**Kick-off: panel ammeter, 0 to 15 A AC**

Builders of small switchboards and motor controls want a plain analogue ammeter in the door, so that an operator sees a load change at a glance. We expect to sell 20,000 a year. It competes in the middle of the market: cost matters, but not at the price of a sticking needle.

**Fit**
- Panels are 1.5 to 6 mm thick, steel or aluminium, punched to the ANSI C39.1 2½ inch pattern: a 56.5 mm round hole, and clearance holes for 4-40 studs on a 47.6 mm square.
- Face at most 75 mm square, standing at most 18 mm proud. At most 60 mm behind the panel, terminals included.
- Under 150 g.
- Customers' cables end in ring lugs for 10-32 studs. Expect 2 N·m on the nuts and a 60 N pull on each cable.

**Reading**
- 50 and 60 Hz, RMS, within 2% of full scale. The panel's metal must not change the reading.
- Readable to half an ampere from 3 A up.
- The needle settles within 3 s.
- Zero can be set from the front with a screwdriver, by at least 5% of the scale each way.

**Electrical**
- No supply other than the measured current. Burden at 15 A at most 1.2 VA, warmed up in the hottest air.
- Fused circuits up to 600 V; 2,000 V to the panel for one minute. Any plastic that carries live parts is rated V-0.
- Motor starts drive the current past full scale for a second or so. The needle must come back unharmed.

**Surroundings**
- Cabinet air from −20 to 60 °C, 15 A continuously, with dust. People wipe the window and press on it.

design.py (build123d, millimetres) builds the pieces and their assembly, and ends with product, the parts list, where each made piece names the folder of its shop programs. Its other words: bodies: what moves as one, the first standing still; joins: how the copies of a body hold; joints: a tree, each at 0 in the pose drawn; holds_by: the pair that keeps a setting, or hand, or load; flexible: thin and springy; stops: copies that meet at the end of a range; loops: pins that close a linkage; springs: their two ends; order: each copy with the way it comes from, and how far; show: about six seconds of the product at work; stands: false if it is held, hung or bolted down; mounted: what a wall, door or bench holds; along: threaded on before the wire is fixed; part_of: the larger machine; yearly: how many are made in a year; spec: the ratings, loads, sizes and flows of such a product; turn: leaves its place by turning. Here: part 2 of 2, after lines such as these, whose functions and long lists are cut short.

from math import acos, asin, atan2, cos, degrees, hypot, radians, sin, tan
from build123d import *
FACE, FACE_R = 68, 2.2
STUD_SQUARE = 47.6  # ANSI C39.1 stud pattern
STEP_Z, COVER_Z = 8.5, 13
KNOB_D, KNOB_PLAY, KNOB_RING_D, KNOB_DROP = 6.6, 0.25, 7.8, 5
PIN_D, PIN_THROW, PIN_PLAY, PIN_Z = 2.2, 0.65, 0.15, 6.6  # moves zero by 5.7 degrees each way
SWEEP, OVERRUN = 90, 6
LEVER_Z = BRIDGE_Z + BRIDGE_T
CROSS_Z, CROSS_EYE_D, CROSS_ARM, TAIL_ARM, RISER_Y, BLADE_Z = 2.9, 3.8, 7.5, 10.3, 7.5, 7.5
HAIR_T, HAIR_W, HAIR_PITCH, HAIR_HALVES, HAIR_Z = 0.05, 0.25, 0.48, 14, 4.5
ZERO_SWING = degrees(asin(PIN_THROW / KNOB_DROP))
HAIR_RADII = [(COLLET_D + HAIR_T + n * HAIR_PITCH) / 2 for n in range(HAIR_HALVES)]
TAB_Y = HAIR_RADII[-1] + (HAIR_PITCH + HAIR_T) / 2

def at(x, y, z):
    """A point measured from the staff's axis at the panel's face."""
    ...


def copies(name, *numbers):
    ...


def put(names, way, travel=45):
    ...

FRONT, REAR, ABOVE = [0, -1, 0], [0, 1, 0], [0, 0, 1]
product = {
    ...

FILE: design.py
    "joins": [
        ["Cover-1", "Base-1", "snap"], ["Mask-1", "Cover-1", "glue"],  # the mask is bonded over its whole back
        *[[name, "Bobbin-1", "glue"] for name in ("Field coil-1", "Shield-1")],  # bonded with coil varnish
        ["Jewel screw-1", "Bobbin-1", "glue"],  # locks the thread, and seals the damper's well
        *[["Base-1", name, "overmould"] for name in copies("Mounting stud", 1, 2, 3, 4)],
        *[["Field coil-1", name, "solder"] for name in copies("Terminal", 1, 2)],
        *[[name, "Staff-1", "glue"] for name in ("Pivot-1", "Pivot-2", "Damper rotor-1", "Hub-1")],
        ["Moving vane-1", "Staff-1", "crimp"], ["Hub-1", "Pointer-1", "stake"],
        *[[name, "Pointer-1", "glue"] for name in copies("Balance weight", 1, 2, 3)],  # slid on tacky shellac, which then sets
        ["Hairspring-1", "Hub-1", "solder"],
    ],
    "joints": [
        {"name": "adjust", "type": "hinge", "on": "case", "moves": "adjuster", "at": at(0, -KNOB_DROP, COVER_Z), "axis": REAR, "holds_by": ["O-ring-1", "Zero adjuster-1"]},
        {"name": "zero", "type": "hinge", "on": "case", "moves": "lever", "at": at(0, 0, LEVER_Z), "axis": REAR, "range": [-ZERO_SWING, ZERO_SWING], "holds_by": ["Wave washer-1", "Zero lever-1"]},
        {"name": "reading", "type": "hinge", "on": "case", "moves": "pointer", "at": at(0, 0, CROSS_Z), "axis": REAR, "range": [-OVERRUN, SWEEP + OVERRUN], "holds_by": "load"},
    ],
    # The play of pin and lever costs 1.8 degrees of the swing each way and is left out here
    "loops": [{"type": "slot", "between": ["lever", "adjuster"], "at": at(0, -KNOB_DROP - PIN_THROW, LEVER_Z), "axis": REAR, "along": ABOVE}],
    # The hairspring's outer end is soldered to the lever's tab, so the pointer's zero follows the lever.
    "springs": [{"copy": "Hairspring-1", "from": ["pointer", at(0, HAIR_RADII[0], HAIR_Z + HAIR_W / 2)], "to": ["lever", at(0, TAB_Y, HAIR_Z + HAIR_W / 2)]}],
    "stops": [{"joint": "reading", "at": angle, "between": ["Pointer-1", "Bridge-1"]} for angle in (-OVERRUN, SWEEP + OVERRUN)],
    "order": [
        {"put": copies("Mounting stud", 1, 2, 3, 4)}, put("Base-1", FRONT),
        {"group": "head", "steps": [
            {"put": ["Pointer-1"]}, put("Hub-1", REAR), put("Hairspring-1", FRONT),
            put("Balance weight-1", [-1, 0, -1]), put("Balance weight-2", [1, 0, -1]), put("Balance weight-3", [1, 0, 1])]},
        {"group": "moving system", "steps": [  # a jig sets the vane's distance and angle from the pointer; the pivots go in last
            {"put": ["Staff-1"]}, put("Moving vane-1", REAR), put("Damper rotor-1", REAR), put("@head", FRONT), put("Pivot-1", REAR), put("Pivot-2", FRONT)]},
        {"group": "winding", "steps": [{"put": ["Field coil-1"]}, put(copies("Terminal", 1, 2), REAR)]},  # soldered in a jig that clocks the hexagons
        {"group": "movement", "steps": [
            {"put": ["Bobbin-1"]}, put("Jewel screw-1", REAR), put("Shield-1", REAR), put("@winding", REAR),
            put("Fixed vane-1", FRONT), put("Screw-1", FRONT),  # then the well is dosed with silicone fluid, which is not drawn
            {**put("@moving system", FRONT), "turn": {"at": at(0, 0, 0), "axis": REAR, "angle": SWEEP}},  # at full scale its vane passes the fixed vane's foot
            put("Bridge-1", FRONT), put(copies("Screw", 2, 3), FRONT), put("Jewel screw-2", FRONT),
            put("Zero lever-1", FRONT), put("Wave washer-1", FRONT), put("Jewel washer-1", FRONT), put("Jewel nut-1", FRONT)]},  # then the hairspring is soldered to the lever, and the open movement is balanced
        put("@movement", FRONT, 65), put(copies("Post screw", 1, 2), FRONT),
        put(copies("Terminal washer", 1, 2), REAR), put(copies("Terminal nut", 1, 2), REAR),
        put("Dial-1", ABOVE, 70), put(copies("Screw", 4, 5), FRONT),  # then full scale is calibrated
        {"group": "front", "steps": [{"put": ["Cover-1"]}, put("O-ring-1", FRONT), put("Zero adjuster-1", FRONT), put("Mask-1", FRONT)]},
        put("@front", FRONT),
        # As shipped: the fitter's lugs and panel go under these washers.
        put(copies("Terminal washer", 3, 4), REAR), put(copies("Terminal lock washer", 1, 2), REAR), put(copies("Terminal nut", 3, 4), REAR),
        put(copies("Mounting lock washer", 1, 2, 3, 4), REAR, 60), put(copies("Mounting nut", 1, 2, 3, 4), REAR, 60),
    ],
    "show": [
        {"move": {"adjust": -30, "reading": -3.3}, "seconds": 0.7}, {"move": {"adjust": 25, "reading": 2.8}, "seconds": 0.8}, {"move": {"adjust": 0, "reading": 0}, "seconds": 0.5},
        {"move": {"reading": 48.6}, "seconds": 1.2}, {"move": {"reading": SWEEP}, "seconds": 1.3}, {"move": {"reading": 0}, "seconds": 1.5},
    ],
    "stands": False,
    "part_of": "switchboard",
    "mounted": ["Base-1"],

    "spec": {  # volts are those of the circuit that it measures, whose fuse protects it; the terminals lie inside the cabinet
        "size": [FACE, None, FACE], "grams": 110, "volts": 600, "watts": 0.95, "celsius": [-20, 60],
        "mates": [["Base-1", f"holes {STUD_SQUARE}"]],
        "work": [{"drive": "adjust", "by": "hand", "out": "zero", "travel": 10}],  # with a screwdriver
        "loads": [{"on": name, "newtons": 60, "way": REAR} for name in copies("Terminal", 1, 2)],
    },
}
